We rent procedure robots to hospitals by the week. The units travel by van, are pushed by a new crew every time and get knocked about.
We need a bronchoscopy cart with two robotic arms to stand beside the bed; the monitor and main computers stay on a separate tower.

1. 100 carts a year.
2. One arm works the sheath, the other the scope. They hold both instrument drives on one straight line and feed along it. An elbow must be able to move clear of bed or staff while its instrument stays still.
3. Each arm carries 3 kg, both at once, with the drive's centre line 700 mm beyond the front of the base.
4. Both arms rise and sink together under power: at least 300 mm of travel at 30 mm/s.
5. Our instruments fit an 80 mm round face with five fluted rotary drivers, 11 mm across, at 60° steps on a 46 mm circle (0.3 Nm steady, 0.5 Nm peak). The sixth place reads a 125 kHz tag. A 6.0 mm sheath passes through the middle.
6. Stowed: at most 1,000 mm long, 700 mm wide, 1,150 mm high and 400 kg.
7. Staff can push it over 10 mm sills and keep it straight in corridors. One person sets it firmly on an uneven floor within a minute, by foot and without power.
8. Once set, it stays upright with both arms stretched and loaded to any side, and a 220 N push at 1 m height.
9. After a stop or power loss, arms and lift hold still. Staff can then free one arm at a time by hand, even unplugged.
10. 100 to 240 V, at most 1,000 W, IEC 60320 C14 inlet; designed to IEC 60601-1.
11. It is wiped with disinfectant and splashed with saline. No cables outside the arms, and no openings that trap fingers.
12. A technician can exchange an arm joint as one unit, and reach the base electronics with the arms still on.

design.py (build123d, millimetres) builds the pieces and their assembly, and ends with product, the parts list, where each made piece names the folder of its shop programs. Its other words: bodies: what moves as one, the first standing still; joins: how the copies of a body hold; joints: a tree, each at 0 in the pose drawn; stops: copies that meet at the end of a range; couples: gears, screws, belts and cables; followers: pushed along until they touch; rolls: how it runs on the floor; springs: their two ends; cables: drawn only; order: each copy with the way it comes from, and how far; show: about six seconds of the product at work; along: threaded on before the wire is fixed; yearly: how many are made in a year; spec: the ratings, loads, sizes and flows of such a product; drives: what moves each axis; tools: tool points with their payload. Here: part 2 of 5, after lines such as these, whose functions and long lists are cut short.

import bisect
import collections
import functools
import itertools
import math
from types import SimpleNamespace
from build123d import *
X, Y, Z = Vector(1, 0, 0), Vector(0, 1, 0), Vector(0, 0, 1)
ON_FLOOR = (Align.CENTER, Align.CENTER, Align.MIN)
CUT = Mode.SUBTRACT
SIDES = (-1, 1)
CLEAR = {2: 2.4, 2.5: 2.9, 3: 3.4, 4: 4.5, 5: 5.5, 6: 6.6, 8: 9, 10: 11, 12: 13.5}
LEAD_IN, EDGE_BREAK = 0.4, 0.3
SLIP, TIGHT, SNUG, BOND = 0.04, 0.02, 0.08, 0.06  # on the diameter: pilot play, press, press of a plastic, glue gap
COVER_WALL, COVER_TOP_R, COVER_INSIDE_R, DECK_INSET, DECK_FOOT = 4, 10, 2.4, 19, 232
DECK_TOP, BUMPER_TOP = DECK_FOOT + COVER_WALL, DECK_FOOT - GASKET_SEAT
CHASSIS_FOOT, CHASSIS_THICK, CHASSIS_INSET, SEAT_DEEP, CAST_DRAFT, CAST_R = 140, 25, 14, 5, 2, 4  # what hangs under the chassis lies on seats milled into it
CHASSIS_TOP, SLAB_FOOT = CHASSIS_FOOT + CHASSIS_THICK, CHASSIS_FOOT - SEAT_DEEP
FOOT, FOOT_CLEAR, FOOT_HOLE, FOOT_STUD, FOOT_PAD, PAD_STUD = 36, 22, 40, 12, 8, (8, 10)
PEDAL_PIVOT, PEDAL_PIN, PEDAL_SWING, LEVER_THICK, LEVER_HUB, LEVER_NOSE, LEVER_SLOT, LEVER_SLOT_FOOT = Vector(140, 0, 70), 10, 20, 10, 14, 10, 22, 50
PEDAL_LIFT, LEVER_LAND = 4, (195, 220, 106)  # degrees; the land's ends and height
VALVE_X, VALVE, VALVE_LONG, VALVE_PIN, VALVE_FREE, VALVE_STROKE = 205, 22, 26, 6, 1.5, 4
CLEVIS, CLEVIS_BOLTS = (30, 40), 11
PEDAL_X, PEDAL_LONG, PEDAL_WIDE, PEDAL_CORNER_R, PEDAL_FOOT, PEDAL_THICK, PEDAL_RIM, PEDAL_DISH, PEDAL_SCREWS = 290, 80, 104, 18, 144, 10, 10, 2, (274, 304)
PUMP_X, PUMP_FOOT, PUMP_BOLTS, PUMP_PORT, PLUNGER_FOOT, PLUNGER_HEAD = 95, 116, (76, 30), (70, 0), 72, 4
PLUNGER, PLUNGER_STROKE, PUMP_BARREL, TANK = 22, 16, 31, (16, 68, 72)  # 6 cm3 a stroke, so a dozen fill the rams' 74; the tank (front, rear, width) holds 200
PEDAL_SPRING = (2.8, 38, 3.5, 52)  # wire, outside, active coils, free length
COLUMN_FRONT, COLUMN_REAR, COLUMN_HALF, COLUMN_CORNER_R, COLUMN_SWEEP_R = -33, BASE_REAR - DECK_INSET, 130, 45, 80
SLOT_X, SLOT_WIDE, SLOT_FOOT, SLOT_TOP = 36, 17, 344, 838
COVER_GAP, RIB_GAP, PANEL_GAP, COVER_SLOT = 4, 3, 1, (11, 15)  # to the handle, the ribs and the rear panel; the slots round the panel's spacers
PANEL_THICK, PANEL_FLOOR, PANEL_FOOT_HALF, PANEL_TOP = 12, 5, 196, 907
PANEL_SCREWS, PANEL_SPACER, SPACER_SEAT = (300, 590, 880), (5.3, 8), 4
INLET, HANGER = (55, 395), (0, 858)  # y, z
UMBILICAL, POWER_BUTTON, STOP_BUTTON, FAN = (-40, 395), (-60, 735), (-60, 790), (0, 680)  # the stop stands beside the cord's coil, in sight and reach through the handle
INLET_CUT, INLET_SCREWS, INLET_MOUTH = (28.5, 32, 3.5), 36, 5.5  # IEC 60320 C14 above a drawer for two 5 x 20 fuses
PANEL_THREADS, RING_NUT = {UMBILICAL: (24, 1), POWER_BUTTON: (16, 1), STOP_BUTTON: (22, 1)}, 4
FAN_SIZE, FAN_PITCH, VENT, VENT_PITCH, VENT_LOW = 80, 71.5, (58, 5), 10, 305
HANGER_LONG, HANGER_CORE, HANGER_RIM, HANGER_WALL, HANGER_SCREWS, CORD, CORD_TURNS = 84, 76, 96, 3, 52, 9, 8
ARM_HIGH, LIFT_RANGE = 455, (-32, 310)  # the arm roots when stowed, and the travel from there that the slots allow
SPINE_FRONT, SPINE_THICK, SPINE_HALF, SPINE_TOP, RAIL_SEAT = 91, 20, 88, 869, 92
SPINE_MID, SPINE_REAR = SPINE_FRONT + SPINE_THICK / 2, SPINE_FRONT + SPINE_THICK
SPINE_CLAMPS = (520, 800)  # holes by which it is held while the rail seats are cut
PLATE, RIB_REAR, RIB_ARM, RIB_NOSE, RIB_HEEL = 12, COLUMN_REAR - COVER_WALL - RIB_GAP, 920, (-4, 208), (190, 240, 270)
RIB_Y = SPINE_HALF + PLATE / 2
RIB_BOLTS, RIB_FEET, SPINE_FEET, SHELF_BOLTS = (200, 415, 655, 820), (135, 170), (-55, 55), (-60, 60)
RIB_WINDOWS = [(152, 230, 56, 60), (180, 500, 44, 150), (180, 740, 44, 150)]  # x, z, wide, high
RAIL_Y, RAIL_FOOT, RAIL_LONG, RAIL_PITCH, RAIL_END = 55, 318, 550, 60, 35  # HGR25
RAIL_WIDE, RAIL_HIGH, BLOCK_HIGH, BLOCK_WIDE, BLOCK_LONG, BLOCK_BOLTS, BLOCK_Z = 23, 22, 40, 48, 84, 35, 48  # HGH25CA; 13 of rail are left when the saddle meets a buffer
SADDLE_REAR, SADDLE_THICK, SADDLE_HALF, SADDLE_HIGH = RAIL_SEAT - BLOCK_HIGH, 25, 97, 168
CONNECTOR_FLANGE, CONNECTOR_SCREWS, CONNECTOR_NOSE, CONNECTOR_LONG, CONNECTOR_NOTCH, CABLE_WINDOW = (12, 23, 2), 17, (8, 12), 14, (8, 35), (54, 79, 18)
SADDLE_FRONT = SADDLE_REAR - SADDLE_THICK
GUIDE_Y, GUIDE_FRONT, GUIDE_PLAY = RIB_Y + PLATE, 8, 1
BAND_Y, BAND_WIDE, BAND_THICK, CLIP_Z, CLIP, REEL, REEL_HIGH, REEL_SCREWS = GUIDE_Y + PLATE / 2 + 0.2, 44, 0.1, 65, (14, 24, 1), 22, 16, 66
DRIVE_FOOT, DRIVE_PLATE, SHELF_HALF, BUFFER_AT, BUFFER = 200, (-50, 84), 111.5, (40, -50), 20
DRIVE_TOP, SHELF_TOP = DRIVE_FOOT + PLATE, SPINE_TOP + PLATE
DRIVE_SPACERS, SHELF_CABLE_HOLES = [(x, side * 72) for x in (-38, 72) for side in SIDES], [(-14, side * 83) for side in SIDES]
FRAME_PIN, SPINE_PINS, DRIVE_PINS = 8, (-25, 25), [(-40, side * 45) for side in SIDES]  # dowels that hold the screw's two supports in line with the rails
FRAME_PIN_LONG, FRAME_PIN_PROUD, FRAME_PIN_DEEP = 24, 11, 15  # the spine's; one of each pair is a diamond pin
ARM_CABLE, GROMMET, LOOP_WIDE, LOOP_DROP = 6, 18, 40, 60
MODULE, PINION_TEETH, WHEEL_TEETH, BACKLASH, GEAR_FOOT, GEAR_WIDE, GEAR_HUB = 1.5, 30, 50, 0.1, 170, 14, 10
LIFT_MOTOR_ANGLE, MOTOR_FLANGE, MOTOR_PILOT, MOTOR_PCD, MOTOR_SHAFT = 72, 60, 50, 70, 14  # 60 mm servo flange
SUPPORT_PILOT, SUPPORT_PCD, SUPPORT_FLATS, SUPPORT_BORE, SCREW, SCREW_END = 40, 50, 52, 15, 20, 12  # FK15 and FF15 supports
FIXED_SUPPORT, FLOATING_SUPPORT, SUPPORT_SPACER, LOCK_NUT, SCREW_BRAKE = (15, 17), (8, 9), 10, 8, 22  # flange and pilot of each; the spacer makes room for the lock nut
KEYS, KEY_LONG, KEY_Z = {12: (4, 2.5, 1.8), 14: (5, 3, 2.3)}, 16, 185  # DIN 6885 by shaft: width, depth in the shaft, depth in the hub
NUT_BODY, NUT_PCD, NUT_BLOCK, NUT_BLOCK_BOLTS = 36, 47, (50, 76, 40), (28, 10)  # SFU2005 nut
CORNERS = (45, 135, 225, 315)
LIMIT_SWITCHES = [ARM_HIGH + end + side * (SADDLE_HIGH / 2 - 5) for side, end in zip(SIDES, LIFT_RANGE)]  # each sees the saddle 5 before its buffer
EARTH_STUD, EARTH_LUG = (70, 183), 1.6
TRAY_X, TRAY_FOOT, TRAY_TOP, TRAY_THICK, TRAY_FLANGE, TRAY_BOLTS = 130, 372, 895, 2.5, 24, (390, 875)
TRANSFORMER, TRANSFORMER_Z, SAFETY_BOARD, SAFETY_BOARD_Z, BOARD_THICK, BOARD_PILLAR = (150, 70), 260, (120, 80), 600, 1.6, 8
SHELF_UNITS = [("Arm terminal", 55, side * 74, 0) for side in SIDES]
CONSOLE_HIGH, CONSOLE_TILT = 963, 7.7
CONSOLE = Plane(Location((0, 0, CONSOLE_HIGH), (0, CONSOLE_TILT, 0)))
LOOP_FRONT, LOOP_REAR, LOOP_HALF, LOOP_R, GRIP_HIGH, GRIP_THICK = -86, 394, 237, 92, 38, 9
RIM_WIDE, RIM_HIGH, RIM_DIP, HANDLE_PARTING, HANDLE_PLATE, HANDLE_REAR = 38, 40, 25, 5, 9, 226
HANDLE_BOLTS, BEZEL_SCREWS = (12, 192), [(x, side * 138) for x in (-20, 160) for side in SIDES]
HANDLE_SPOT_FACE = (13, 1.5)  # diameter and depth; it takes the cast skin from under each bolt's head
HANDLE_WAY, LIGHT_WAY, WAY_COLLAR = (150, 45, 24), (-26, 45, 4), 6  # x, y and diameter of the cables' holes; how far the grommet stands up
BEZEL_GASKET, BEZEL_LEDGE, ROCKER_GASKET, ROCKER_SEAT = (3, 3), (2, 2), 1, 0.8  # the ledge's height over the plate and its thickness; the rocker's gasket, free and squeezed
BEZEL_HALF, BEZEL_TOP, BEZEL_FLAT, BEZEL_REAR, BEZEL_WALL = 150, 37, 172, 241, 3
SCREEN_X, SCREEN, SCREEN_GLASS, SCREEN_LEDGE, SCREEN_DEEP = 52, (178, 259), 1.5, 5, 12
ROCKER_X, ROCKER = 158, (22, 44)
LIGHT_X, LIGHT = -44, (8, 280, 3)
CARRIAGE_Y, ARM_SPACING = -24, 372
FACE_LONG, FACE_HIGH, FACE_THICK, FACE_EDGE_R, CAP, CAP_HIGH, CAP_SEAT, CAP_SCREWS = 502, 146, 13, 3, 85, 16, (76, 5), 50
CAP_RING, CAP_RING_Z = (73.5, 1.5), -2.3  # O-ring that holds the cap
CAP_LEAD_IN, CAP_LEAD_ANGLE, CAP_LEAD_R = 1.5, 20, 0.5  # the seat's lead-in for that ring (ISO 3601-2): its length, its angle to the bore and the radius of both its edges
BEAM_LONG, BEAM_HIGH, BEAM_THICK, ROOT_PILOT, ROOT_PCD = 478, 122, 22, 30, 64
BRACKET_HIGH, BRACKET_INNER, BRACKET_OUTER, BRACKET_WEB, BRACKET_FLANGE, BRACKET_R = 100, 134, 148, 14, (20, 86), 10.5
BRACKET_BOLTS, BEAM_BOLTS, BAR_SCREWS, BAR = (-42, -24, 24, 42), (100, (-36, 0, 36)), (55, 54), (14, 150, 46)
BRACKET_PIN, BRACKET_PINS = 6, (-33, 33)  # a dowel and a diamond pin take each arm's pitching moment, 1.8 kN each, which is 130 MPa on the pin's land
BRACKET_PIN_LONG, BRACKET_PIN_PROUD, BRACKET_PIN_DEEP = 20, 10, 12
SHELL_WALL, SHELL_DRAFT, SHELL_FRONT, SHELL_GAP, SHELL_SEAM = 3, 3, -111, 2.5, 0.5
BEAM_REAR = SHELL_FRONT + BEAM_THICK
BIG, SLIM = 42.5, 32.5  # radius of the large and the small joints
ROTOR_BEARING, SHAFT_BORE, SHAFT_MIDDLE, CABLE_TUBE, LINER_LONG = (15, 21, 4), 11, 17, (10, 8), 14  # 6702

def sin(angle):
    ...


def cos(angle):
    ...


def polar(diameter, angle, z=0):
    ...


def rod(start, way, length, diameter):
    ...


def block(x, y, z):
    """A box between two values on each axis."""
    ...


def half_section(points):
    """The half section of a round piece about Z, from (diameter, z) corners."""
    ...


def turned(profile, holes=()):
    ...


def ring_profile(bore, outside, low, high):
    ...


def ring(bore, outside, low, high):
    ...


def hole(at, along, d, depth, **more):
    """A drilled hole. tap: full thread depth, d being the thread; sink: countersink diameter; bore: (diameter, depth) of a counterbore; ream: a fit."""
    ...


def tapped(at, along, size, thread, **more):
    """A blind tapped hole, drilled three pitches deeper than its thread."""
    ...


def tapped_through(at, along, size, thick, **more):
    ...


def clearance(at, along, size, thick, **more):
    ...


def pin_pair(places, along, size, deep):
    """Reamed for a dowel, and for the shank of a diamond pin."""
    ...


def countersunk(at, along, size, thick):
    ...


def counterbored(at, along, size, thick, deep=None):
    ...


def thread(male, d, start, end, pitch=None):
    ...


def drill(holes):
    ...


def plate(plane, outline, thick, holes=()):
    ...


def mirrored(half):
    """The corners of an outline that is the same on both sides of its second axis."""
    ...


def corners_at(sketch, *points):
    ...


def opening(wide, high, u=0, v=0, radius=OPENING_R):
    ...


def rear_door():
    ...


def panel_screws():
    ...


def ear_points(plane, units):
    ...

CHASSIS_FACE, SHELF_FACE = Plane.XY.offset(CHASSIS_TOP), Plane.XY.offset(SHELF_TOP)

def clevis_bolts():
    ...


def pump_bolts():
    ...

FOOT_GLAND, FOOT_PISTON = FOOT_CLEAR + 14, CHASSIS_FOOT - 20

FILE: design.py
def foot_cylinder():
    """Fed through its hollow stud."""
    mouth, roof = FOOT_CLEAR + FOOT_PAD + 1, FOOT_PISTON + 8
    return turned([(0, roof), (28.05, roof), (28.05, FOOT_GLAND), (20.05, FOOT_GLAND), (20.05, mouth), (FOOT, mouth), (FOOT, CHASSIS_FOOT), (FOOT_STUD, CHASSIS_FOOT), (FOOT_STUD, CHASSIS_TOP), (0, CHASSIS_TOP)])


def foot_ram_holes():
    return [tapped(Z * (FOOT_CLEAR + FOOT_PAD), Z, PAD_STUD[0], PAD_STUD[1] + 3)]


def foot_ram():
    end = FOOT_CLEAR + FOOT_PAD
    return turned([(0, end), (20, end), (20, FOOT_PISTON), (28, FOOT_PISTON), (28, FOOT_PISTON + 8), (0, FOOT_PISTON + 8)], foot_ram_holes())


def foot_pad():
    """Gives 0.3 under a front foot's 1 kN."""
    size, long = PAD_STUD
    return turned([(0, 0), (FOOT - 4, 0), (FOOT, 2), (FOOT, FOOT_PAD), (size, FOOT_PAD), (size, FOOT_PAD + long), (0, FOOT_PAD + long)])


VALVE_FOOT, VALVE_TIP = CHASSIS_FOOT - VALVE_LONG, LEVER_LAND[2] + VALVE_FREE
VALVE_SEAT = VALVE_FOOT + 4


def release_valve():
    """Its spring and the oil hold it shut. Both its lines pass through its hollow stud."""
    pin, head, roof = VALVE_PIN + 0.05, VALVE_PIN + 3.05, VALVE_SEAT + 3 + VALVE_STROKE
    return turned([(0, roof), (head, roof), (head, VALVE_SEAT), (pin, VALVE_SEAT), (pin, VALVE_FOOT), (VALVE - 4, VALVE_FOOT), (VALVE, VALVE_FOOT + 2), (VALVE, CHASSIS_FOOT),
                   (FOOT_STUD, CHASSIS_FOOT), (FOOT_STUD, CHASSIS_TOP), (0, CHASSIS_TOP)])


def release_pin():
    return turned([(0, VALVE_TIP), (VALVE_PIN - 3, VALVE_TIP), (VALVE_PIN, VALVE_TIP + 1), (VALVE_PIN, VALVE_SEAT), (VALVE_PIN + 3, VALVE_SEAT), (VALVE_PIN + 3, VALVE_SEAT + 3), (0, VALVE_SEAT + 3)])


def pump():
    front, rear, wide = TANK
    with BuildPart() as body:
        add(block((front, PUMP_X + 24), (-40, 40), (PUMP_FOOT, CHASSIS_FOOT)))
        add(block((front, rear), (-wide / 2, wide / 2), (LEVER_SLOT_FOOT, PUMP_FOOT)))
        add([rod((PUMP_X, 0, PUMP_FOOT), -Z, 14, PUMP_BARREL), rod((*PUMP_PORT, CHASSIS_FOOT), Z, CHASSIS_THICK + 12, 20)])
        add(rod((PUMP_X, 0, CHASSIS_FOOT - 2), -Z, 40, PLUNGER + 0.05), mode=CUT)
        drill(pump_bolts())
    return body.part


def pump_plunger():
    head, rim = PLUNGER_FOOT + PLUNGER_HEAD, PEDAL_SPRING[1] + 1
    return turned([(0, PLUNGER_FOOT), (rim, PLUNGER_FOOT), (rim, head), (PLUNGER, head), (PLUNGER, PUMP_FOOT + 4), (0, PUMP_FOOT + 4)])


def make_pedal_spring():
    wire, outside = PEDAL_SPRING[:2]
    return ring(outside - 2 * wire, outside, 0, PUMP_FOOT - PLUNGER_FOOT - PLUNGER_HEAD)


CLEVIS_ROOF, CLEVIS_FOOT, CLEVIS_GAP = PEDAL_PIVOT.Z + LEVER_HUB, PEDAL_PIVOT.Z - LEVER_HUB, LEVER_THICK + 0.5


PIN_COVER = LEVER_HUB - PEDAL_PIN / 2


def pin_screw():
    """Locks the pivot pin in one cheek."""
    return [tapped_through((PEDAL_PIVOT.X, (CLEVIS[1] + CLEVIS_GAP) / 4, CLEVIS_FOOT), Z, 5, PIN_COVER + 1.5)]


def pedal_clevis_holes():
    return [tapped((h["at"].X, h["at"].Y, CHASSIS_FOOT), -Z, 8, 18) for h in clevis_bolts()] + [hole(PEDAL_PIVOT + Y * CLEVIS[1] / 2, -Y, PEDAL_PIN, CLEVIS[1] + 1.5, ream=True)] + pin_screw()


def make_pedal_clevis():
    """The roof of its slot stops the lever both ways."""
    with BuildPart() as clevis:
        with Locations((PEDAL_PIVOT.X, 0, CLEVIS_FOOT)):
            Box(*CLEVIS, CHASSIS_FOOT - CLEVIS_FOOT, align=ON_FLOOR)
            Box(CLEVIS[0], CLEVIS_GAP, CLEVIS_ROOF - CLEVIS_FOOT, align=ON_FLOOR, mode=CUT)
        drill(pedal_clevis_holes())
    return clevis.part


LEVER_PLANE = Plane.XZ.offset(-LEVER_THICK / 2)


def pedal_lever_outline():
    """At rest the pedal's weight holds the nose against the plunger. The two flanks of the ridge meet the clevis's roof, trodden and lifted."""
    x, z, (fall, rise) = PEDAL_PIVOT.X, PEDAL_PIVOT.Z, (math.tan(math.radians(angle)) for angle in (PEDAL_SWING, PEDAL_LIFT))
    peak = polar(2 * LEVER_HUB / cos((PEDAL_SWING + PEDAL_LIFT) / 2), 90 + (PEDAL_SWING - PEDAL_LIFT) / 2)
    ridge, nose = (x + peak.X, z + peak.Y), (PUMP_X, PLUNGER_FOOT - LEVER_NOSE)
    seat, (near, far, land) = (PEDAL_SCREWS[0] - 14, PEDAL_SCREWS[1] + 14), LEVER_LAND
    with BuildSketch(mode=Mode.PRIVATE) as outline:
        Polygon((PUMP_X, nose[1] - LEVER_NOSE), (x + 25, CLEVIS_FOOT - 2), (seat[0] + 10, z + 39), (seat[1], PEDAL_FOOT - 20), (seat[1], PEDAL_FOOT), (seat[0], PEDAL_FOOT), (seat[0] - 8, z + 52),
                (far, land), (near, land), (ridge[0] + 27, ridge[1] - 27 * rise), ridge, (ridge[0] - 16, ridge[1] - 16 * fall), (PUMP_X + 16, z - 3), (PUMP_X, z - 3), align=None)
        fillet(corners_at(outline, ridge), 2 * LEVER_HUB)
        with Locations(nose):
            Circle(LEVER_NOSE)
    return outline.sketch


def pedal_lever_holes():
    return [hole(PEDAL_PIVOT + Y * LEVER_THICK / 2, -Y, PEDAL_PIN + 0.1, LEVER_THICK + 1.5, ream=True)] + [tapped((x, 0, PEDAL_FOOT), -Z, 5, 11) for x in PEDAL_SCREWS]


def make_pedal_lever():
    return plate(LEVER_PLANE, pedal_lever_outline(), LEVER_THICK, pedal_lever_holes())


def pedal_outline(inset=0):
    return opening(PEDAL_LONG - 2 * inset, PEDAL_WIDE - 2 * inset, radius=PEDAL_CORNER_R - inset)


def pedal_holes():
    return [countersunk((x - PEDAL_X, 0, PEDAL_THICK - PEDAL_DISH), -Z, 5, PEDAL_THICK - PEDAL_DISH) for x in PEDAL_SCREWS]


def make_pedal():
    with BuildPart() as pedal:
        extrude(pedal_outline(), amount=PEDAL_THICK)
        fillet(pedal.edges().group_by(Axis.Z)[-1], 4)
        extrude(Plane.XY.offset(PEDAL_THICK) * pedal_outline(PEDAL_RIM), amount=-PEDAL_DISH, mode=CUT)
        underside, *_, rim = pedal.faces().sort_by(Axis.Z)
        chamfer(underside.edges() + rim.inner_wires()[0].edges(), EDGE_BREAK)
        drill(pedal_holes())
    return pedal.part


def tread_outline():
    return pedal_outline(PEDAL_RIM + 0.3)


def make_pedal_tread():
    return plate(Plane.XY, tread_outline(), PEDAL_DISH)


# ================================================================ column frame and lift
SPINE_PLANE = Plane.YZ.offset(SPINE_FRONT)
RAIL_BOLTS = range(RAIL_FOOT + RAIL_END, RAIL_FOOT + RAIL_LONG, RAIL_PITCH)
LIFT_MOTOR = polar(MODULE * (PINION_TEETH + WHEEL_TEETH), LIFT_MOTOR_ANGLE)


def spine_outline(stock=0):
    with BuildSketch(mode=Mode.PRIVATE) as outline:
        Polygon(*mirrored([(SPINE_HALF + stock, CHASSIS_TOP - stock), (SPINE_HALF + stock, SPINE_TOP + stock)]), align=None)
    return outline.sketch


def spine_pins():
    """A pair in its foot and a pair in its top."""
    return [pin_pair([(SPINE_MID, y, z) for y in SPINE_PINS], along, FRAME_PIN, FRAME_PIN_DEEP) for z, along in ((CHASSIS_TOP, Z), (SPINE_TOP, -Z))]


def rail_seats():
    """Open at the top; the rails lie against their inner shoulders."""
    return [opening(RAIL_WIDE + 2, RAIL_LONG + 36, side * (RAIL_Y + 1), RAIL_FOOT + 8 + RAIL_LONG / 2, 8.5) for side in SIDES]


def spine_holes():
    front = [tapped((RAIL_SEAT, side * RAIL_Y, z), X, 6, 12) for side in SIDES for z in RAIL_BOLTS]
    front += [tapped_through((SPINE_FRONT, 0, z), X, 12, SPINE_THICK, pitch=1) for z in LIMIT_SWITCHES]
    front += [tapped_through((SPINE_FRONT, 0, TRANSFORMER_Z), X, 8, SPINE_THICK), tapped_through((SPINE_FRONT, *EARTH_STUD), X, 5, SPINE_THICK)]
    front += [clearance((SPINE_FRONT, 0, z), X, 6, SPINE_THICK, through=True) for z in SPINE_CLAMPS]
    edges = [tapped((SPINE_MID, side * SPINE_HALF, z), Y * -side, 8, 16) for side in SIDES for z in RIB_BOLTS]
    edges += [tapped((SPINE_MID, y, CHASSIS_TOP), Z, 10, 20) for y in SPINE_FEET] + [tapped((SPINE_MID, y, SPINE_TOP), -Z, 8, 16) for y in SHELF_BOLTS]
    return front + edges + sum(spine_pins(), [])


def make_spine():
    with BuildPart() as spine:
        extrude(SPINE_PLANE * spine_outline(), amount=SPINE_THICK, dir=X)
        for seat in rail_seats():
            extrude(SPINE_PLANE * seat, amount=RAIL_SEAT - SPINE_FRONT, mode=CUT)
        drill(spine_holes())
    return spine.part


RIB_PLANE = Plane.XZ.offset(-PLATE / 2)
TRAY_BOLT_X = TRAY_X + TRAY_FLANGE - 9


def rib_outline():
    def top(x):
        return x, CONSOLE_HIGH - x * math.tan(math.radians(CONSOLE_TILT))

    heel, low, high = RIB_HEEL
    with BuildSketch(mode=Mode.PRIVATE) as outline:
        Polygon((SPINE_FRONT, CHASSIS_TOP), (heel, CHASSIS_TOP), (heel, low), (RIB_REAR, high), (RIB_REAR, RIB_ARM), (RIB_NOSE[1], RIB_ARM), top(RIB_NOSE[1]), top(RIB_NOSE[0]),
                (RIB_NOSE[0], RIB_ARM), (SPINE_FRONT, RIB_ARM), align=None)
        fillet(corners_at(outline, (SPINE_FRONT, RIB_ARM)), 15)
        add([opening(wide, high, x, z, 15) for x, z, wide, high in RIB_WINDOWS], mode=CUT)
    return outline.sketch


def rib_bolts(side):
    """Into the spine and into the tray."""
    y = side * PLATE / 2
    return [clearance((SPINE_MID, y, z), Y * -side, 8, PLATE) for z in RIB_BOLTS], [clearance((TRAY_BOLT_X, y, z), Y * -side, 5, PLATE) for z in TRAY_BOLTS]


def rib_holes():
    return (sum(rib_bolts(1), []) + [tapped((x, 0, CHASSIS_TOP), Z, 6, 15) for x in RIB_FEET] + [tapped((RIB_REAR, 0, z), -X, 5, 15) for z in PANEL_SCREWS]
            + [tapped(CONSOLE.from_local_coords((x, 0, 0)), -CONSOLE.z_dir, 6, 14) for x in HANDLE_BOLTS])


def make_rib():
    return plate(RIB_PLANE, rib_outline(), PLATE, rib_holes())


def band_guide_outline():
    """Backs a slot band on both sides of the window in which the saddle's lugs run, so that a finger can't push it in."""
    foot, top, window = RAIL_FOOT, SPINE_TOP - 1, SADDLE_THICK + 2 * GUIDE_PLAY
    with BuildSketch(mode=Mode.PRIVATE) as outline:
        add(opening(SPINE_REAR - GUIDE_FRONT, top - foot, (GUIDE_FRONT + SPINE_REAR) / 2, (foot + top) / 2, 4))
        add(opening(window, top - foot - 20, SADDLE_FRONT + SADDLE_THICK / 2, (foot + top) / 2, 2), mode=CUT)
    return outline.sketch


def band_guide_holes(side=1):
    return rib_bolts(side)[0][1:]


def make_band_guide():
    return plate(RIB_PLANE, band_guide_outline(), PLATE, band_guide_holes())


def reel_holes():
    return [clearance((side * REEL_SCREWS / 2, 0, 2), -Z, 4, 2) for side in SIDES]


def shelf_holes(top):
    """Both shelves carry a screw support and two band reels; a buffer stands on one and hangs from the other."""
    reels = [tapped_through((SLOT_X + h["at"].X, side * (BAND_Y - REEL / 2), top), -Z, 4, PLATE) for side in SIDES for h in reel_holes()]
    support = [tapped_through(polar(SUPPORT_PCD, angle, top), -Z, 5, PLATE) for angle in CORNERS]
    return reels + support + [tapped_through((*BUFFER_AT, top), -Z, 6, PLATE), hole((0, 0, top), -Z, SUPPORT_PILOT, PLATE + 0.5, fit=True)]


def drive_plate_outline():
    return opening(DRIVE_PLATE[1] - DRIVE_PLATE[0], 2 * SHELF_HALF, u=sum(DRIVE_PLATE) / 2)


def drive_plate_bolts():
    return [clearance((x, y, DRIVE_TOP), -Z, 8, PLATE) for x, y in DRIVE_SPACERS]


def drive_plate_pins():
    return [hole((x, y, DRIVE_TOP), -Z, FRAME_PIN, PLATE + 0.5, ream=True) for x, y in DRIVE_PINS]


def drive_plate_holes():
    motor = [tapped_through(LIFT_MOTOR + polar(MOTOR_PCD, angle, DRIVE_TOP), -Z, 5, PLATE) for angle in CORNERS]
    return shelf_holes(DRIVE_TOP) + drive_plate_bolts() + drive_plate_pins() + motor + [hole(LIFT_MOTOR + Z * DRIVE_TOP, -Z, MOTOR_PILOT, PLATE + 0.5, fit=True)]


def make_drive_plate():
    return plate(Plane.XY.offset(DRIVE_FOOT), drive_plate_outline(), PLATE, drive_plate_holes())


def drive_spacer_profile():
    return ring_profile(CLEAR[8], 18, 0, DRIVE_FOOT - CHASSIS_TOP)


def make_drive_spacer():
    return turned(drive_spacer_profile())


def support_spacer_outline():
    with BuildSketch(mode=Mode.PRIVATE) as outline:
        RectangleRounded(SUPPORT_FLATS, SUPPORT_FLATS, 6)
        Circle(SUPPORT_PILOT / 2 + 0.2, mode=CUT)
    return outline.sketch


def make_support_spacer():
    return plate(Plane.XY, support_spacer_outline(), SUPPORT_SPACER, support_holes(SUPPORT_SPACER))


def top_shelf_outline():
    front, reel = COLUMN_FRONT + COVER_WALL + 2, (SLOT_X - REEL_SCREWS / 2 - 8, SLOT_X + REEL_SCREWS / 2 + 8)
    half = [(front, 92), (reel[0], SHELF_HALF), (reel[1], SHELF_HALF), (SPINE_FRONT - 2, SPINE_HALF - 0.5), (SPINE_REAR, SPINE_HALF - 0.5)]
    with BuildSketch(mode=Mode.PRIVATE) as outline:
        Polygon(*[(x, -y) for x, y in half], *reversed(half), align=None)
        with Locations(*SHELF_CABLE_HOLES):
            Circle(GROMMET / 2, mode=CUT)
    return outline.sketch


def top_shelf_bolts():
    return [clearance((SPINE_MID, y, SHELF_TOP), -Z, 8, PLATE) for y in SHELF_BOLTS]


def top_shelf_holes():
    terminals = [tapped_through(p, -Z, 4, PLATE) for p in ear_points(SHELF_FACE, SHELF_UNITS)]
    return shelf_holes(SHELF_TOP) + top_shelf_bolts() + [hole((SPINE_MID, y, SHELF_TOP), -Z, FRAME_PIN, PLATE + 0.5, ream=True) for y in SPINE_PINS] + terminals


def make_top_shelf():
    return plate(Plane.XY.offset(SPINE_TOP), top_shelf_outline(), PLATE, top_shelf_holes())


def cable_grommet():
    """Grips an arm's cable, which hangs from it."""
    return turned([(ARM_CABLE, -PLATE), (GROMMET - 1, -PLATE), (GROMMET + 0.6, 1 - PLATE), (GROMMET + 0.6, 0), (GROMMET + 6, 0), (GROMMET + 6, 2), (ARM_CABLE, 2)])


def rail_holes():
    return [counterbored((RAIL_SEAT - RAIL_HIGH, 0, z), X, 6, RAIL_HIGH, 9) for z in RAIL_BOLTS]


def rail_section(play=0):
    """Seen from above; the waist holds the block."""
    half, top = RAIL_WIDE / 2 + play, RAIL_SEAT - RAIL_HIGH - play
    side = [(RAIL_SEAT, half), (RAIL_SEAT - 6, half), (RAIL_SEAT - 9, half - 3), (top + 9, half - 3), (top + 6, half), (top, half)]
    with BuildSketch(mode=Mode.PRIVATE) as section:
        Polygon(*side, *[(x, -y) for x, y in reversed(side)], align=None)
    return section.sketch


def rail():
    return plate(Plane.XY.offset(RAIL_FOOT), rail_section(), RAIL_LONG, rail_holes())


def block_pattern():
    return [(u * BLOCK_BOLTS / 2, v * BLOCK_BOLTS / 2) for u in SIDES for v in SIDES]


def rail_block_holes():
    return [tapped((SADDLE_REAR, y, z), X, 6, 8) for y, z in block_pattern()]


def rail_block():
    with BuildPart() as body:
        add(block((SADDLE_REAR, RAIL_SEAT - 5.5), (-BLOCK_WIDE / 2, BLOCK_WIDE / 2), (-BLOCK_LONG / 2, BLOCK_LONG / 2)))
        extrude(rail_section(0.03), amount=BLOCK_LONG, both=True, mode=CUT)
        drill(rail_block_holes())
    return body.part


def key(shaft):
    """Lies in its shaft's +x side, its middle at z = 0."""
    wide, sunk, _ = KEYS[shaft]
    with BuildPart() as body:
        with BuildSketch(Plane.YZ.offset(shaft / 2 - sunk)):
            SlotOverall(KEY_LONG, wide, rotation=90)
        extrude(amount=wide)
    return body.part


def keyway(shaft, low, high):
    wide, _, deep = KEYS[shaft]
    return block((0, shaft / 2 + deep), (-wide / 2, wide / 2), (low, high))

GEAR_TOP, SUPPORT_SEAT, BRAKE_FOOT = GEAR_FOOT + GEAR_WIDE + GEAR_HUB, DRIVE_TOP + SUPPORT_SPACER, SHELF_TOP + FLOATING_SUPPORT[0]
JOURNAL = (SUPPORT_SEAT - FIXED_SUPPORT[1] - 1, SUPPORT_SEAT + FIXED_SUPPORT[0] + 4)  # from the lock nut to the shoulder
SCREW_KEYS = (KEY_Z, BRAKE_FOOT + SCREW_BRAKE / 2)


def ball_screw():
    """A hexagon key in its top end winds the carriage by hand, against both brakes, with 3 Nm."""
    end, seat, top = SCREW_END - SLIP / 2, SUPPORT_BORE, BRAKE_FOOT + SCREW_BRAKE + 8
    with BuildPart() as spindle:
        revolve(half_section([(0, GEAR_FOOT), (end, GEAR_FOOT), (end, GEAR_TOP), (seat, GEAR_TOP), (seat, JOURNAL[1]), (SCREW, JOURNAL[1]), (SCREW, SPINE_TOP + 5), (seat, SPINE_TOP + 5),
                              (seat, SHELF_TOP + 5), (end, SHELF_TOP + 5), (end, top), (0, top)]), Axis.Z)
        add([Pos(0, 0, z) * key(SCREW_END) for z in SCREW_KEYS], mode=CUT)
        with BuildSketch(Plane.XY.offset(top)):
            RegularPolygon(3, 6, major_radius=False)
        extrude(amount=-8, mode=CUT)
    return spindle.part


def nut_holes():
    return [clearance(polar(NUT_PCD, angle, -NUT_BLOCK[2] / 2 - 10), Z, 6, 10) for angle in CORNERS]


def flanged(profile, flats, holes):
    with BuildPart() as body:
        revolve(half_section(profile), Axis.Z)
        Box(*flats, 200, mode=Mode.INTERSECT)
        drill(holes)
    return body.part


def ball_nut():
    seat, body = -NUT_BLOCK[2] / 2, NUT_BODY - SLIP / 2
    return flanged([(SCREW + 0.1, seat - 10), (58, seat - 10), (58, seat), (body, seat), (body, seat + 41), (SCREW + 0.1, seat + 41)], (44, 60), nut_holes())


def support_holes(flange):
    return [clearance(polar(SUPPORT_PCD, angle, flange), -Z, 5, flange) for angle in CORNERS]


def screw_support(flange, deep):
    pilot = SUPPORT_PILOT - SLIP / 2
    return flanged([(24.1, -deep), (pilot, -deep), (pilot, 0), (63, 0), (63, flange), (24.1, flange)], (SUPPORT_FLATS, SUPPORT_FLATS), support_holes(flange))


def screw_brake():
    """Holds the screw itself, which the loaded carriage turns back with 0.36 Nm."""
    return flanged([(21, 0), (63, 0), (63, SCREW_BRAKE), (21, SCREW_BRAKE), (21, 8), (42, 8), (42, 4), (21, 4)], (SUPPORT_FLATS, SUPPORT_FLATS), support_holes(SCREW_BRAKE))


def screw_brake_disc():
    with BuildPart() as disc:
        revolve(half_section([(SCREW_END, 2), (20, 2), (20, 4.1), (41, 4.1), (41, 7.9), (20, 7.9), (20, SCREW_BRAKE - 2), (SCREW_END, SCREW_BRAKE - 2)]), Axis.Z)
        add(keyway(SCREW_END, 0, SCREW_BRAKE), mode=CUT)
    return disc.part


def motor_holes():
    return [clearance(polar(MOTOR_PCD, angle, 7), -Z, 5, 7) for angle in CORNERS]


def lift_motor():
    """Stands on its flange, shaft down."""
    with BuildPart() as motor:
        extrude(opening(MOTOR_FLANGE, MOTOR_FLANGE, radius=4), amount=122)
        add(rod((0, 0, 0), -Z, 3, MOTOR_PILOT - SLIP / 2))
        add([rod(polar(MOTOR_PCD + 6, angle, 7), Z, 122, 18) for angle in CORNERS] + [rod((0, 0, -3), Z, 60, MOTOR_SHAFT + 0.05)], mode=CUT)
        drill(motor_holes())
    return motor.part


def lift_motor_shaft():
    with BuildPart() as shaft:
        revolve(half_section(ring_profile(0, MOTOR_SHAFT - SLIP / 2, GEAR_FOOT + 5, DRIVE_TOP + 56)), Axis.Z)
        add(Pos(0, 0, KEY_Z) * key(MOTOR_SHAFT), mode=CUT)
    return shaft.part


# Keyed, with a set screw on the key. A gear that came loose would sink 5 onto the chassis and stay keyed and in mesh.
GEARS = {"pinion": (PINION_TEETH, MOTOR_SHAFT, 30), "wheel": (WHEEL_TEETH, SCREW_END, 28)}  # teeth, bore, hub


def gear_profile(teeth, bore, hub):
    tip, face = MODULE * (teeth + 2), GEAR_FOOT + GEAR_WIDE
    return [(bore + 2 * LEAD_IN, GEAR_FOOT), (tip, GEAR_FOOT), (tip, face), (hub, face), (hub, GEAR_TOP), (bore + 2 * LEAD_IN, GEAR_TOP), (bore, GEAR_TOP - LEAD_IN), (bore, GEAR_FOOT + LEAD_IN)]


def gear_holes(teeth, bore, hub):
    return [tapped_through((hub / 2, 0, GEAR_TOP - GEAR_HUB / 2), -X, 5, (hub - bore) / 2 + 1)]


def tooth_gap(teeth):
    """The gap after the tooth on +x; involute flanks at 20 degrees."""
    pitch_r, base_r = MODULE * teeth / 2, MODULE * teeth / 2 * cos(20)
    root, tip = pitch_r - 1.25 * MODULE, pitch_r + 1.3 * MODULE

    def flank(r, side):
        roll = math.acos(min(base_r / r, 1))
        half = (math.pi * MODULE / 2 + BACKLASH) / (2 * pitch_r) + math.tan(roll) - roll - math.tan(math.radians(20)) + math.radians(20)
        return polar(2 * r, side * math.degrees(half) + 180 / teeth)

    start = max(root, base_r)
    with BuildSketch(mode=Mode.PRIVATE) as gap:
        with BuildLine():
            for side in SIDES:
                Spline(*[flank(start + (tip - start) * k / 4, side) for k in range(5)])
            Polyline(*([flank(start, -1)] * (start > root)), flank(root, -1), flank(root, 1), *([flank(start, 1)] * (start > root)))
            Line(flank(tip, -1), flank(tip, 1))
        make_face()
    return gap.sketch


def gear(teeth, bore, hub):
    with BuildPart() as wheel:
        revolve(half_section(gear_profile(teeth, bore, hub)), Axis.Z)
        with BuildSketch(Plane.XY.offset(GEAR_FOOT)):
            with PolarLocations(0, teeth):
                add(tooth_gap(teeth))
        extrude(amount=GEAR_WIDE, mode=CUT)
        add(keyway(bore, GEAR_FOOT, GEAR_TOP), mode=CUT)
        drill(gear_holes(teeth, bore, hub))
    return wheel.part


def make_lift_pinion():
    return gear(*GEARS["pinion"])


def make_lift_wheel():
    return gear(*GEARS["wheel"])


def buffer():
    return turned([(0, -10), (6, -10), (6, 0), (BUFFER, 0), (BUFFER, BUFFER - 2), (BUFFER - 4, BUFFER), (0, BUFFER)])


def limit_switch():
    return turned(ring_profile(0, 12, 0, 60))


def band_reel():
    with BuildPart() as reel:
        add(block((-REEL_SCREWS / 2 - 6, REEL_SCREWS / 2 + 6), (-10, 10), (0, 2)))
        add([block((side * (BAND_WIDE / 2 + 0.5), side * (BAND_WIDE / 2 + 2.5)), (-10, 10), (0, REEL_HIGH + 8)) for side in SIDES])
        add(rod((-BAND_WIDE / 2 - 0.5, 0, REEL_HIGH), X, BAND_WIDE + 1, REEL))
        drill(reel_holes())
    return reel.part


BANDS = {1: SHELF_TOP + REEL_HIGH - ARM_HIGH - CLIP_Z, -1: ARM_HIGH - CLIP_Z - DRIVE_TOP - REEL_HIGH}  # from clip to reel, above and below the carriage


def slot_band(long):
    return plate(Plane.XY, Pos(0, (long - CLIP[1] / 2) / 2) * Rectangle(BAND_WIDE, long + CLIP[1] / 2, mode=Mode.PRIVATE), BAND_THICK, [clearance((0, 0, BAND_THICK), -Z, 4, BAND_THICK)])


def band_clip_outline():
    with BuildSketch(mode=Mode.PRIVATE) as outline:
        RectangleRounded(*CLIP[:2], 2)
        Circle(CLEAR[4] / 2, mode=CUT)
    return outline.sketch


def make_band_clip():
    return plate(Plane.XY, band_clip_outline(), CLIP[2])


# ================================================================ carriage; z = 0 is the level of the arm roots
SADDLE_PLANE, BEAM_PLANE, FACE_PLANE = Plane.YZ.offset(SADDLE_FRONT), Plane.YZ.offset(SHELL_FRONT), Plane((SHELL_FRONT, CARRIAGE_Y, 0), x_dir=-Y, z_dir=-X)


SOCKET_Y = SADDLE_HALF - CONNECTOR_NOTCH[0]


def connector_frame(y):
    """z points out from the column."""
    return Plane((SLOT_X, y, 0), x_dir=X, z_dir=Y * math.copysign(1, y))


def connector_screws():
    return [countersunk((0, side * CONNECTOR_SCREWS / 2, CONNECTOR_FLANGE[2]), -Z, 2.5, CONNECTOR_FLANGE[2]) for side in SIDES]


def connector_threads(y, along):
    return [tapped((SLOT_X, y, side * CONNECTOR_SCREWS / 2), along, 2.5, 7) for side in SIDES]


def connector(plug):
    """The back of its flange lies on z = 0."""
    (wide, long, thick), (nose, proud) = CONNECTOR_FLANGE, CONNECTOR_NOSE
    with BuildPart() as body:
        extrude(opening(wide, long, radius=3), amount=thick)
        add(rod((0, 0, 0), -Z, CONNECTOR_LONG, CABLE_TUBE[0] - 0.2))
        if plug:
            revolve(half_section([(0, thick), (nose, thick), (nose, thick + proud - 1), (nose - 2, thick + proud), (0, thick + proud)]), Axis.Z)
        else:
            drill([hole(Z * thick, -Z, nose + 0.3, proud - 3, sink=nose + 2, flat=True)])
        drill(connector_screws())
    return body.part


def cable_windows():
    inner, outer, high = CABLE_WINDOW
    return [opening(outer - inner, high, u=side * (inner + outer) / 2, radius=6) for side in SIDES]


def saddle_outline():
    """With a lug for each slot band and a notch for each arm's socket."""
    key, notch_y, notch = BRACKET_HIGH / 2 + 6, SOCKET_Y, CONNECTOR_NOTCH[1]
    quarter = [(notch_y, notch / 2), (SADDLE_HALF, notch / 2), (SADDLE_HALF, key), (BAND_Y, key), (BAND_Y, SADDLE_HIGH / 2)]
    with BuildSketch(mode=Mode.PRIVATE) as outline:
        Polygon(*mirrored([(y, -z) for y, z in reversed(quarter)] + quarter), align=None)
        fillet(corners_at(outline, *[(u * y, v * z) for y, z in (quarter[0], quarter[2]) for u in SIDES for v in SIDES]), 5.5)
        add(cable_windows(), mode=CUT)
    return outline.sketch


def saddle_bolts():
    return [counterbored((SADDLE_FRONT, side * RAIL_Y + y, level * BLOCK_Z + z), X, 6, SADDLE_THICK, 6.5) for side in SIDES for level in SIDES for y, z in block_pattern()]


def nut_block_bolts():
    return [counterbored((SADDLE_FRONT - NUT_BLOCK[0], u * NUT_BLOCK_BOLTS[0], v * NUT_BLOCK_BOLTS[1]), X, 6, NUT_BLOCK[0]) for u in SIDES for v in SIDES]


def saddle_pins():
    """A pair for each bracket."""
    return [pin_pair([(SLOT_X, side * SADDLE_HALF, z) for z in BRACKET_PINS], Y * -side, BRACKET_PIN, BRACKET_PIN_DEEP) for side in SIDES]


def saddle_holes():
    edges = [tapped((SLOT_X, side * SADDLE_HALF, z), Y * -side, 6, 16) for side in SIDES for z in BRACKET_BOLTS]
    clips = [tapped((SLOT_X, side * BAND_Y, level * CLIP_Z), Y * -side, 4, 10) for side in SIDES for level in SIDES]
    sockets = [h for side in SIDES for h in (hole((SLOT_X, side * SOCKET_Y, 0), Y * -side, CABLE_TUBE[0], SOCKET_Y - CABLE_WINDOW[1] + 2), *connector_threads(side * SOCKET_Y, Y * -side))]
    return saddle_bolts() + [tapped((SADDLE_FRONT, h["at"].Y, h["at"].Z), X, 6, 15) for h in nut_block_bolts()] + edges + clips + sockets + sum(saddle_pins(), [])


def make_saddle():
    return plate(SADDLE_PLANE, saddle_outline(), SADDLE_THICK, saddle_holes())


def nut_block_outline():
    return opening(*NUT_BLOCK[:2], u=SADDLE_FRONT - NUT_BLOCK[0] / 2, radius=2)


def nut_block_holes():
    foot = -NUT_BLOCK[2] / 2
    return nut_block_bolts() + [hole((0, 0, foot), Z, NUT_BODY, NUT_BLOCK[2] + 0.5, fit=True)] + [tapped(polar(NUT_PCD, angle, foot), Z, 6, 13) for angle in CORNERS]


def make_nut_block():
    return plate(Plane.XY.offset(-NUT_BLOCK[2] / 2), nut_block_outline(), NUT_BLOCK[2], nut_block_holes())


def bracket_outline():
    """Reaches through the column's slot and round its side to the beam."""
    web, flange = (SLOT_X - BRACKET_WEB / 2, SLOT_X + BRACKET_WEB / 2), BEAM_REAR + BRACKET_FLANGE[0]
    inside = [(flange, BRACKET_INNER), (web[0], BRACKET_INNER)]
    with BuildSketch(mode=Mode.PRIVATE) as outline:
        Polygon((BEAM_REAR, BRACKET_FLANGE[1]), (flange, BRACKET_FLANGE[1]), *inside, (web[0], SADDLE_HALF), (web[1], SADDLE_HALF), (web[1], BRACKET_OUTER), (BEAM_REAR, BRACKET_OUTER), align=None)
        fillet(corners_at(outline, *inside), BRACKET_R)
    return outline.sketch


def bracket_bolts():
    return [clearance((SLOT_X, BRACKET_OUTER, z), -Y, 6, BRACKET_OUTER - SADDLE_HALF) for z in BRACKET_BOLTS]


def bracket_holes():
    cable = hole((SLOT_X, BRACKET_OUTER, 0), -Y, CABLE_TUBE[0], BRACKET_OUTER - SADDLE_HALF + 0.5)
    pins = [hole((SLOT_X, SADDLE_HALF, z), Y, BRACKET_PIN, 12, ream=True) for z in BRACKET_PINS]
    return bracket_bolts() + [cable] + connector_threads(SADDLE_HALF, Y) + pins + [tapped_through((BEAM_REAR, BEAM_BOLTS[0], z), X, 8, BRACKET_FLANGE[0]) for z in BEAM_BOLTS[1]]


def make_bracket():
    return plate(Plane.XY.offset(-BRACKET_HIGH / 2), bracket_outline(), BRACKET_HIGH, bracket_holes())


def root_frame(side):
    return Plane((SHELL_FRONT, CARRIAGE_Y + side * ARM_SPACING / 2, 0), x_dir=Y * side, z_dir=-X)


def beam_outline():
    with BuildSketch(mode=Mode.PRIVATE) as outline:
        with Locations((CARRIAGE_Y, 0)):
            SlotOverall(BEAM_LONG, BEAM_HIGH)
    return outline.sketch


def beam_bolts():
    """Into the brackets, the shells' bars and the arm roots."""
    return ([counterbored((SHELL_FRONT, side * BEAM_BOLTS[0], z), X, 8, BEAM_THICK) for side in SIDES for z in BEAM_BOLTS[1]],
            [counterbored((SHELL_FRONT, side * BAR_SCREWS[0], level * BAR_SCREWS[1]), X, 4, BEAM_THICK, 14) for side in SIDES for level in SIDES],
            [counterbored(root_frame(side).from_local_coords(p) + X * BEAM_THICK, -X, 6, BEAM_THICK) for side in SIDES for p in root_circle()])


def beam_holes():
    pilots = [hole(root_frame(side).origin, X, ROOT_PILOT, BEAM_THICK + 0.5, fit=True) for side in SIDES]
    return sum(beam_bolts(), []) + pilots + [tapped(FACE_PLANE.from_local_coords(polar(CAP_SCREWS, angle)), X, 4, 11) for angle in CORNERS]


def make_beam():
    return plate(BEAM_PLANE, beam_outline(), BEAM_THICK, beam_holes())


def face_outline():
    with BuildSketch(mode=Mode.PRIVATE) as outline:
        SlotOverall(FACE_LONG, FACE_HIGH)
        with GridLocations(ARM_SPACING, 0, 2, 1):
            Circle(BIG + 0.3, mode=CUT)
    return outline.sketch


def face_screws():
    floor = FACE_THICK - CAP_SEAT[1]
    return [countersunk(polar(CAP_SCREWS, angle, floor), -Z, 4, floor) for angle in CORNERS]


def cap_seat_section():
    """Half section of the cap's seat, with the carriage face's front at z = 0."""
    radius, deep = CAP_SEAT[0] / 2, CAP_SEAT[1]
    mouth = radius + CAP_LEAD_IN * math.tan(math.radians(CAP_LEAD_ANGLE))
    with BuildSketch(Plane.XZ, mode=Mode.PRIVATE) as section:
        with BuildLine():
            lead_in = FilletPolyline((radius, -deep), (radius, -CAP_LEAD_IN), (mouth, 0), (CAP / 2, 0), radius=CAP_LEAD_R)
            Polyline(lead_in @ 1, (CAP / 2, 1), (0, 1), (0, -deep), lead_in @ 0)
        make_face()
    return section.sketch


def make_carriage_face():
    with BuildPart() as face:
        extrude(face_outline(), amount=FACE_THICK)
        fillet(face.faces().sort_by(Axis.Z)[-1].outer_wire().edges(), FACE_EDGE_R)
        revolve(Pos(0, 0, FACE_THICK) * cap_seat_section(), Axis.Z, mode=CUT)
        drill(face_screws())
    return face.part


def centre_cap_profile():
    """The groove squeezes its O-ring by a fifth."""
    spigot, deep, floor = CAP_SEAT[0] - 0.2, CAP_SEAT[1] - 0.5, CAP_SEAT[0] - 1.6 * CAP_RING[1]
    groove = [(spigot, CAP_RING_Z - 1), (floor, CAP_RING_Z - 1), (floor, CAP_RING_Z + 1), (spigot, CAP_RING_Z + 1)]
    return [(0, CAP_HIGH - 4), (spigot - 8, CAP_HIGH - 4), (spigot - 8, -deep), (spigot - 0.8, -deep), (spigot, 0.4 - deep), *groove, (spigot, 0), (CAP, 0), (CAP, CAP_HIGH - 2), (CAP - 4, CAP_HIGH), (0, CAP_HIGH)]


def o_ring(bore, cord):
    with BuildPart() as seal:
        Torus((bore + cord) / 2, cord / 2)
    return seal.part


def make_centre_cap():
    return turned(centre_cap_profile())


# ================================================================ console
def loop_outline(inset=0):
    return opening(LOOP_REAR - LOOP_FRONT - 2 * inset, 2 * (LOOP_HALF - inset), u=(LOOP_FRONT + LOOP_REAR) / 2, radius=LOOP_R - inset)


def round_the_loop(section):
    """Sweeps a section, given by its distance in from the grip's outside and its height."""
    return Solid.sweep((Plane((LOOP_REAR, 0, 0), x_dir=-X, z_dir=Y) * section).face(), loop_outline().wire())


RIM_OUTSIDE = [(GRIP_THICK, 0), (GRIP_THICK, HANDLE_PARTING), (GRIP_THICK + 1.2, RIM_HIGH)]


def rim_section():
    inside = GRIP_THICK + RIM_WIDE
    with BuildSketch(mode=Mode.PRIVATE) as section:
        Polygon((inside - 0.2, 0), (inside, HANDLE_PARTING), (inside - 5, RIM_HIGH), *reversed(RIM_OUTSIDE), align=None)
        for corner, radius in (((inside - 0.2, 0), 4), ((inside - 5, RIM_HIGH), 24), (RIM_OUTSIDE[-1], 2)):
            fillet(corners_at(section, corner), radius)
    return section.sketch


@functools.cache
def handle_casting():
    with BuildPart(mode=Mode.PRIVATE) as casting:
        extrude(loop_outline(GRIP_THICK + RIM_WIDE / 2), amount=HANDLE_PLATE)
        split(bisect_by=Plane((HANDLE_REAR, 0, HANDLE_PARTING), z_dir=(cos(3), 0, sin(3))), keep=Keep.BOTTOM)
        add(round_the_loop(rim_section()))
        with BuildSketch(Plane.YZ):
            Polygon(*mirrored([(BEZEL_HALF + 0.3, RIM_DIP), (BEZEL_HALF + 1, RIM_HIGH + 1)]), align=None)
        extrude(amount=LOOP_FRONT, dir=X, mode=CUT)
    return casting.part


def handle_bolts():
    """Down into the ribs, and up into the bezel."""
    return ([clearance((x, side * RIB_Y, HANDLE_PLATE), -Z, 6, HANDLE_PLATE, bore=HANDLE_SPOT_FACE) for x in HANDLE_BOLTS for side in SIDES],
            [hole((x, y, 0), Z, 4, HANDLE_PLATE + 0.5) for x, y in BEZEL_SCREWS])


def handle_holes():
    return sum(handle_bolts(), []) + [hole((x, y, HANDLE_PLATE), -Z, size, HANDLE_PLATE + 0.5) for x, y, size in (HANDLE_WAY, LIGHT_WAY)]


def make_handle():
    with BuildPart() as handle:
        add(handle_casting())
        drill(handle_holes())
    return handle.part


def console_grommet():
    """Its collar stands above whatever may lie on the handle's plate."""
    size, bore, squeeze = HANDLE_WAY[2], 7, 1.3
    plug, lip = size + 2 * squeeze, size + 6
    return turned([(bore, -HANDLE_PLATE), (size - 1, -HANDLE_PLATE), (plug, 4 - HANDLE_PLATE), (plug, 0), (lip, 0), (lip, 2), (2 * bore, WAY_COLLAR), (bore, WAY_COLLAR)])


def grip_section():
    foot, bend, top = (Vector(p) for p in RIM_OUTSIDE)
    top = bend + (top - bend) * (GRIP_HIGH - bend.Y) / (top.Y - bend.Y)
    with BuildSketch(mode=Mode.PRIVATE) as section:
        with BuildLine():
            Polyline((GRIP_THICK - 2, 0), foot, bend, top, (GRIP_THICK - 2, GRIP_HIGH))
            EllipticalCenterArc((GRIP_THICK - 2, GRIP_HIGH / 2), GRIP_THICK - 2, GRIP_HIGH / 2, start_angle=90, arc_size=180)
        make_face()
    return section.sketch


def make_grip():
    with BuildPart() as grip:
        add(round_the_loop(grip_section()))
    return grip.part


def bezel_body(wall=0):
    """With a wall, the room inside."""
    front, step = LOOP_FRONT + GRIP_THICK + 1.7, LOOP_FRONT + GRIP_THICK + RIM_WIDE + 1.5
    nose = [(step + wall, BEZEL_TOP - wall)] if wall else [(front, BEZEL_TOP), (front, RIM_DIP + 0.5), (step, RIM_DIP + 0.5)]
    tail, brow = (BEZEL_REAR - 6 * wall, HANDLE_PLATE + 3), (BEZEL_FLAT + 6, BEZEL_TOP - wall)
    with BuildPart(mode=Mode.PRIVATE) as body:
        with BuildSketch(Plane.XZ) as side:
            Polygon(*nose, (step + wall, HANDLE_PLATE), (tail[0], HANDLE_PLATE), tail, brow, align=None)
            fillet(corners_at(side, brow), 30)
        extrude(amount=BEZEL_HALF - wall, both=True)
        extrude(opening(600, 2 * (BEZEL_HALF - wall), u=BEZEL_REAR - wall - 300, radius=24 - wall), amount=BEZEL_TOP, mode=Mode.INTERSECT)
    return body.part


def screen_outline(grow=0):
    return opening(SCREEN[0] + 2 * grow, SCREEN[1] + 2 * grow, u=SCREEN_X, radius=2)


def rocker_outline(grow=0):
    return opening(ROCKER[0] + 2 * grow, ROCKER[1] + 2 * grow, u=ROCKER_X, radius=1.5)


BEZEL_FACE = Plane.XY.offset(BEZEL_TOP)


def bezel_floor(inset, corner=8):
    """The handle's plate inside the bezel's wall."""
    front, rear = LOOP_FRONT + GRIP_THICK + RIM_WIDE + 1.5 + BEZEL_WALL, BEZEL_REAR - 6 * BEZEL_WALL
    return opening(rear - front - 2 * inset, 2 * (BEZEL_HALF - BEZEL_WALL - inset), u=(front + rear) / 2, radius=corner - inset)


def bezel_gasket():
    with BuildPart() as gasket:
        with BuildSketch(Plane.XY.offset(HANDLE_PLATE)):
            add(bezel_floor(0.3))
            add(bezel_floor(0.3 + BEZEL_GASKET[0]), mode=CUT)
        extrude(amount=BEZEL_GASKET[1])
    return gasket.part


def rocker_gasket():
    with BuildPart() as gasket:
        with BuildSketch(BEZEL_FACE):
            add(rocker_outline())
            add(rocker_outline(-1.65), mode=CUT)
        extrude(amount=ROCKER_GASKET)
    return gasket.part


def make_bezel():
    """A ledge round its foot presses the gasket onto the handle's plate."""
    with BuildPart() as bezel:
        add(bezel_body())
        add(bezel_body(BEZEL_WALL), mode=CUT)
        with BuildSketch(Plane.XY.offset(HANDLE_PLATE + BEZEL_LEDGE[0])):
            add(bezel_floor(-BEZEL_WALL / 2, 0))
            add(bezel_floor(BEZEL_GASKET[0] + 0.6), mode=CUT)
        extrude(amount=BEZEL_LEDGE[1])
        add([rod((x, y, HANDLE_PLATE), Z, BEZEL_TOP - HANDLE_PLATE - 1, 9) for x, y in BEZEL_SCREWS])
        extrude(BEZEL_FACE * screen_outline(0.3), amount=-SCREEN_GLASS, mode=CUT)
        extrude(BEZEL_FACE * screen_outline(-SCREEN_LEDGE), amount=-BEZEL_WALL, mode=CUT)
        extrude(BEZEL_FACE * rocker_outline(-1.5), amount=-BEZEL_WALL, mode=CUT)
        drill([hole((x, y, HANDLE_PLATE), Z, 2.8, 13) for x, y in BEZEL_SCREWS])
    return bezel.part


def touch_screen():
    with BuildPart() as screen:
        extrude(BEZEL_FACE * screen_outline(), amount=-SCREEN_GLASS)
        extrude(BEZEL_FACE * screen_outline(-SCREEN_LEDGE - 0.5), amount=-SCREEN_DEEP)
    return screen.part


def direction_switch():
    with BuildPart() as switch:
        extrude(BEZEL_FACE.offset(ROCKER_SEAT) * rocker_outline(), amount=1)
        extrude(BEZEL_FACE.offset(ROCKER_SEAT) * rocker_outline(-1.65), amount=-14 - ROCKER_SEAT)
        with BuildSketch(Plane.YZ.offset(ROCKER_X)):  # the two catches
            Polygon(*mirrored([(ROCKER[1] / 2 - 2, BEZEL_TOP - 10), (ROCKER[1] / 2 - 0.9, BEZEL_TOP - BEZEL_WALL - 0.1)]), align=None)
        extrude(amount=3, both=True)
        with BuildSketch(Plane.YZ.offset(ROCKER_X)):
            Polygon(*mirrored([(ROCKER[1] / 2 - 4, BEZEL_TOP), (ROCKER[1] / 2 - 4, BEZEL_TOP + 3.5), (1, BEZEL_TOP + 2)]), align=None)
        extrude(amount=ROCKER[0] / 2 - 4, both=True)
    return switch.part


def light_strip():
    return plate(Plane.XY.offset(-LIGHT[2]), opening(*LIGHT[:2], u=LIGHT_X, radius=1), LIGHT[2])


# ================================================================ rear panel; z = 0 is its outer face, x and y are the cart's y and z
PANEL = Plane.YZ.offset(COLUMN_REAR + PANEL_GAP + PANEL_THICK)
SPACER_LONG = COLUMN_REAR + PANEL_GAP + SPACER_SEAT - RIB_REAR


def panel_outline():
    centre = (COLUMN_HALF + COLUMN_SWEEP_R, DECK_TOP + COLUMN_SWEEP_R)
    with BuildSketch(mode=Mode.PRIVATE) as outline:
        Polygon(*mirrored([(PANEL_FOOT_HALF, BUMPER_TOP + 0.5), (PANEL_FOOT_HALF, centre[1]), (COLUMN_HALF, centre[1]), (COLUMN_HALF, PANEL_TOP)]), align=None)
        with Locations(centre, (-centre[0], centre[1])):
            Circle(COLUMN_SWEEP_R, mode=CUT)
    return outline.sketch


def panel_windows():
    """Vents before the fan and low down, and the inlet's cut-out."""
    vents = [opening(*VENT, FAN[0], z + row * VENT_PITCH, VENT[1] / 2 - 0.4) for z in (FAN[1], VENT_LOW) for row in range(-2, 3)]
    return vents + [opening(*INLET_CUT[:2], *INLET, INLET_CUT[2])]


def panel_bolts():
    """Into the ribs, the fan and the cord hanger."""
    return ([countersunk((y, z, 0), -Z, 5, PANEL_THICK) for y, z in panel_screws()],
            [countersunk(Vector(FAN) + polar(FAN_PITCH * math.sqrt(2), angle), -Z, 4, PANEL_FLOOR) for angle in CORNERS],
            [hole((HANGER[0] + side * HANGER_SCREWS / 2, HANGER[1], -PANEL_FLOOR), Z, 4, PANEL_FLOOR + 0.5) for side in SIDES])


def panel_holes():
    fittings = [hole(at, -Z, size + 0.5, PANEL_FLOOR + 0.5) for at, (size, _) in PANEL_THREADS.items()]
    return sum(panel_bolts(), []) + fittings + [clearance((INLET[0] + side * INLET_SCREWS / 2, INLET[1]), -Z, 3, PANEL_FLOOR) for side in SIDES]


def spacer_seats():
    return [hole((y, z, -PANEL_THICK), Z, PANEL_SPACER[1], SPACER_SEAT, flat=True) for y, z in panel_screws()]


def panel_spacer():
    """Stands on the rib, so that the panel's screw doesn't clamp the cover; its knurl is left smooth"""
    bore, outside = PANEL_SPACER
    return turned([(bore, 0), (outside + SNUG, 0), (outside + SNUG, SPACER_LONG - LEAD_IN), (outside - LEAD_IN, SPACER_LONG), (bore, SPACER_LONG)])


def make_rear_panel():
    with BuildPart() as panel:
        extrude(panel_outline(), amount=PANEL_THICK, dir=-Z)
        extrude(Plane.XY.offset(-PANEL_FLOOR) * rear_door(), amount=-PANEL_THICK, mode=CUT)
        for window in panel_windows():
            extrude(window, amount=-PANEL_THICK, mode=CUT)
        drill(spacer_seats())
        drill(panel_holes())
    return panel.part


def make_cord_hanger():
    inside = HANGER_CORE - 2 * HANGER_WALL
    with BuildPart() as hanger:
        revolve(half_section([(inside, 0), (HANGER_CORE, 0), (HANGER_CORE, HANGER_LONG - 6), (HANGER_RIM, HANGER_LONG - HANGER_WALL), (HANGER_RIM, HANGER_LONG), (inside, HANGER_LONG)]), Axis.Z)
        add(ring(20, HANGER_CORE, 0, HANGER_WALL))
        add([rod((side * HANGER_SCREWS / 2, 0, 0), Z, 16, 10) for side in SIDES])
        drill([hole((side * HANGER_SCREWS / 2, 0, 0), Z, 2.8, 13) for side in SIDES])
    return hanger.part


def inlet_holes():
    return [countersunk((side * INLET_SCREWS / 2, 0, 3), -Z, 3, 3) for side in SIDES]


def mains_inlet():
    with BuildPart() as inlet:
        extrude(opening(INLET_SCREWS + 9, INLET_CUT[1] + 3, radius=5), amount=3)
        extrude(opening(INLET_CUT[0] - 0.4, INLET_CUT[1] - 0.4, radius=INLET_CUT[2]), amount=-40)
        extrude(Plane.XY.offset(3) * opening(23, 16, v=INLET_MOUTH, radius=3), amount=-17, mode=CUT)
        extrude(opening(24, 7, v=5 - INLET_CUT[1] / 2, radius=1), amount=4)  # the fuse drawer
        drill(inlet_holes())
    return inlet.part


def cord_plug():
    with BuildPart() as plug:
        extrude(Plane.XY.offset(3) * opening(23, 16, radius=3), amount=-17)
        extrude(Plane.XY.offset(3) * opening(28, 24, radius=6), amount=28, taper=5)
        revolve(half_section([(0, 31), (16, 31), (11, 52), (0, 52)]), Axis.Z)
    return plug.part


def panel_fitting(at, head, high, deep):
    """A button or socket, held in the panel by a ring nut."""
    size = PANEL_THREADS[at][0]
    return turned([(0, -deep), (size - 3, -deep), (size - 3, -10), (size, -10), (size, 0), (size + 5, 0), (size + 5, high / 2), (head, high / 2), (head, high - 2), (head - 6, high), (0, high)])


def panel_thread(at):
    size, pitch = PANEL_THREADS[at]
    return thread(True, size, Z * 0, Z * -10, pitch)


def ring_nut(at):
    size = PANEL_THREADS[at][0]
    return nut(size, size + 4, RING_NUT)


def ring_nut_thread(at):
    size, pitch = PANEL_THREADS[at]
    return thread(False, size, Z * 0, Z * RING_NUT, pitch)


def fan_holes():
    return [tapped(polar(FAN_PITCH * math.sqrt(2), angle), -Z, 4, 13) for angle in CORNERS]


def fan():
    with BuildPart() as body:
        with BuildSketch():
            RectangleRounded(FAN_SIZE + 1, FAN_SIZE + 1, 4)
            Circle(FAN_SIZE / 2 - 2, mode=CUT)
            Circle(16)
            Rectangle(FAN_SIZE, 3)
            Rectangle(3, FAN_SIZE)
        extrude(amount=-25)
        drill(fan_holes())
    return body.part


# ================================================================ electrics
TRAY_FACE = Plane.YZ.offset(TRAY_X + TRAY_THICK)
TRAY_HALF = SPINE_HALF - 0.1


def safety_board_screws():
    return [Vector(u * (SAFETY_BOARD[0] / 2 - 5), v * (SAFETY_BOARD[1] / 2 - 5)) for u in SIDES for v in SIDES]
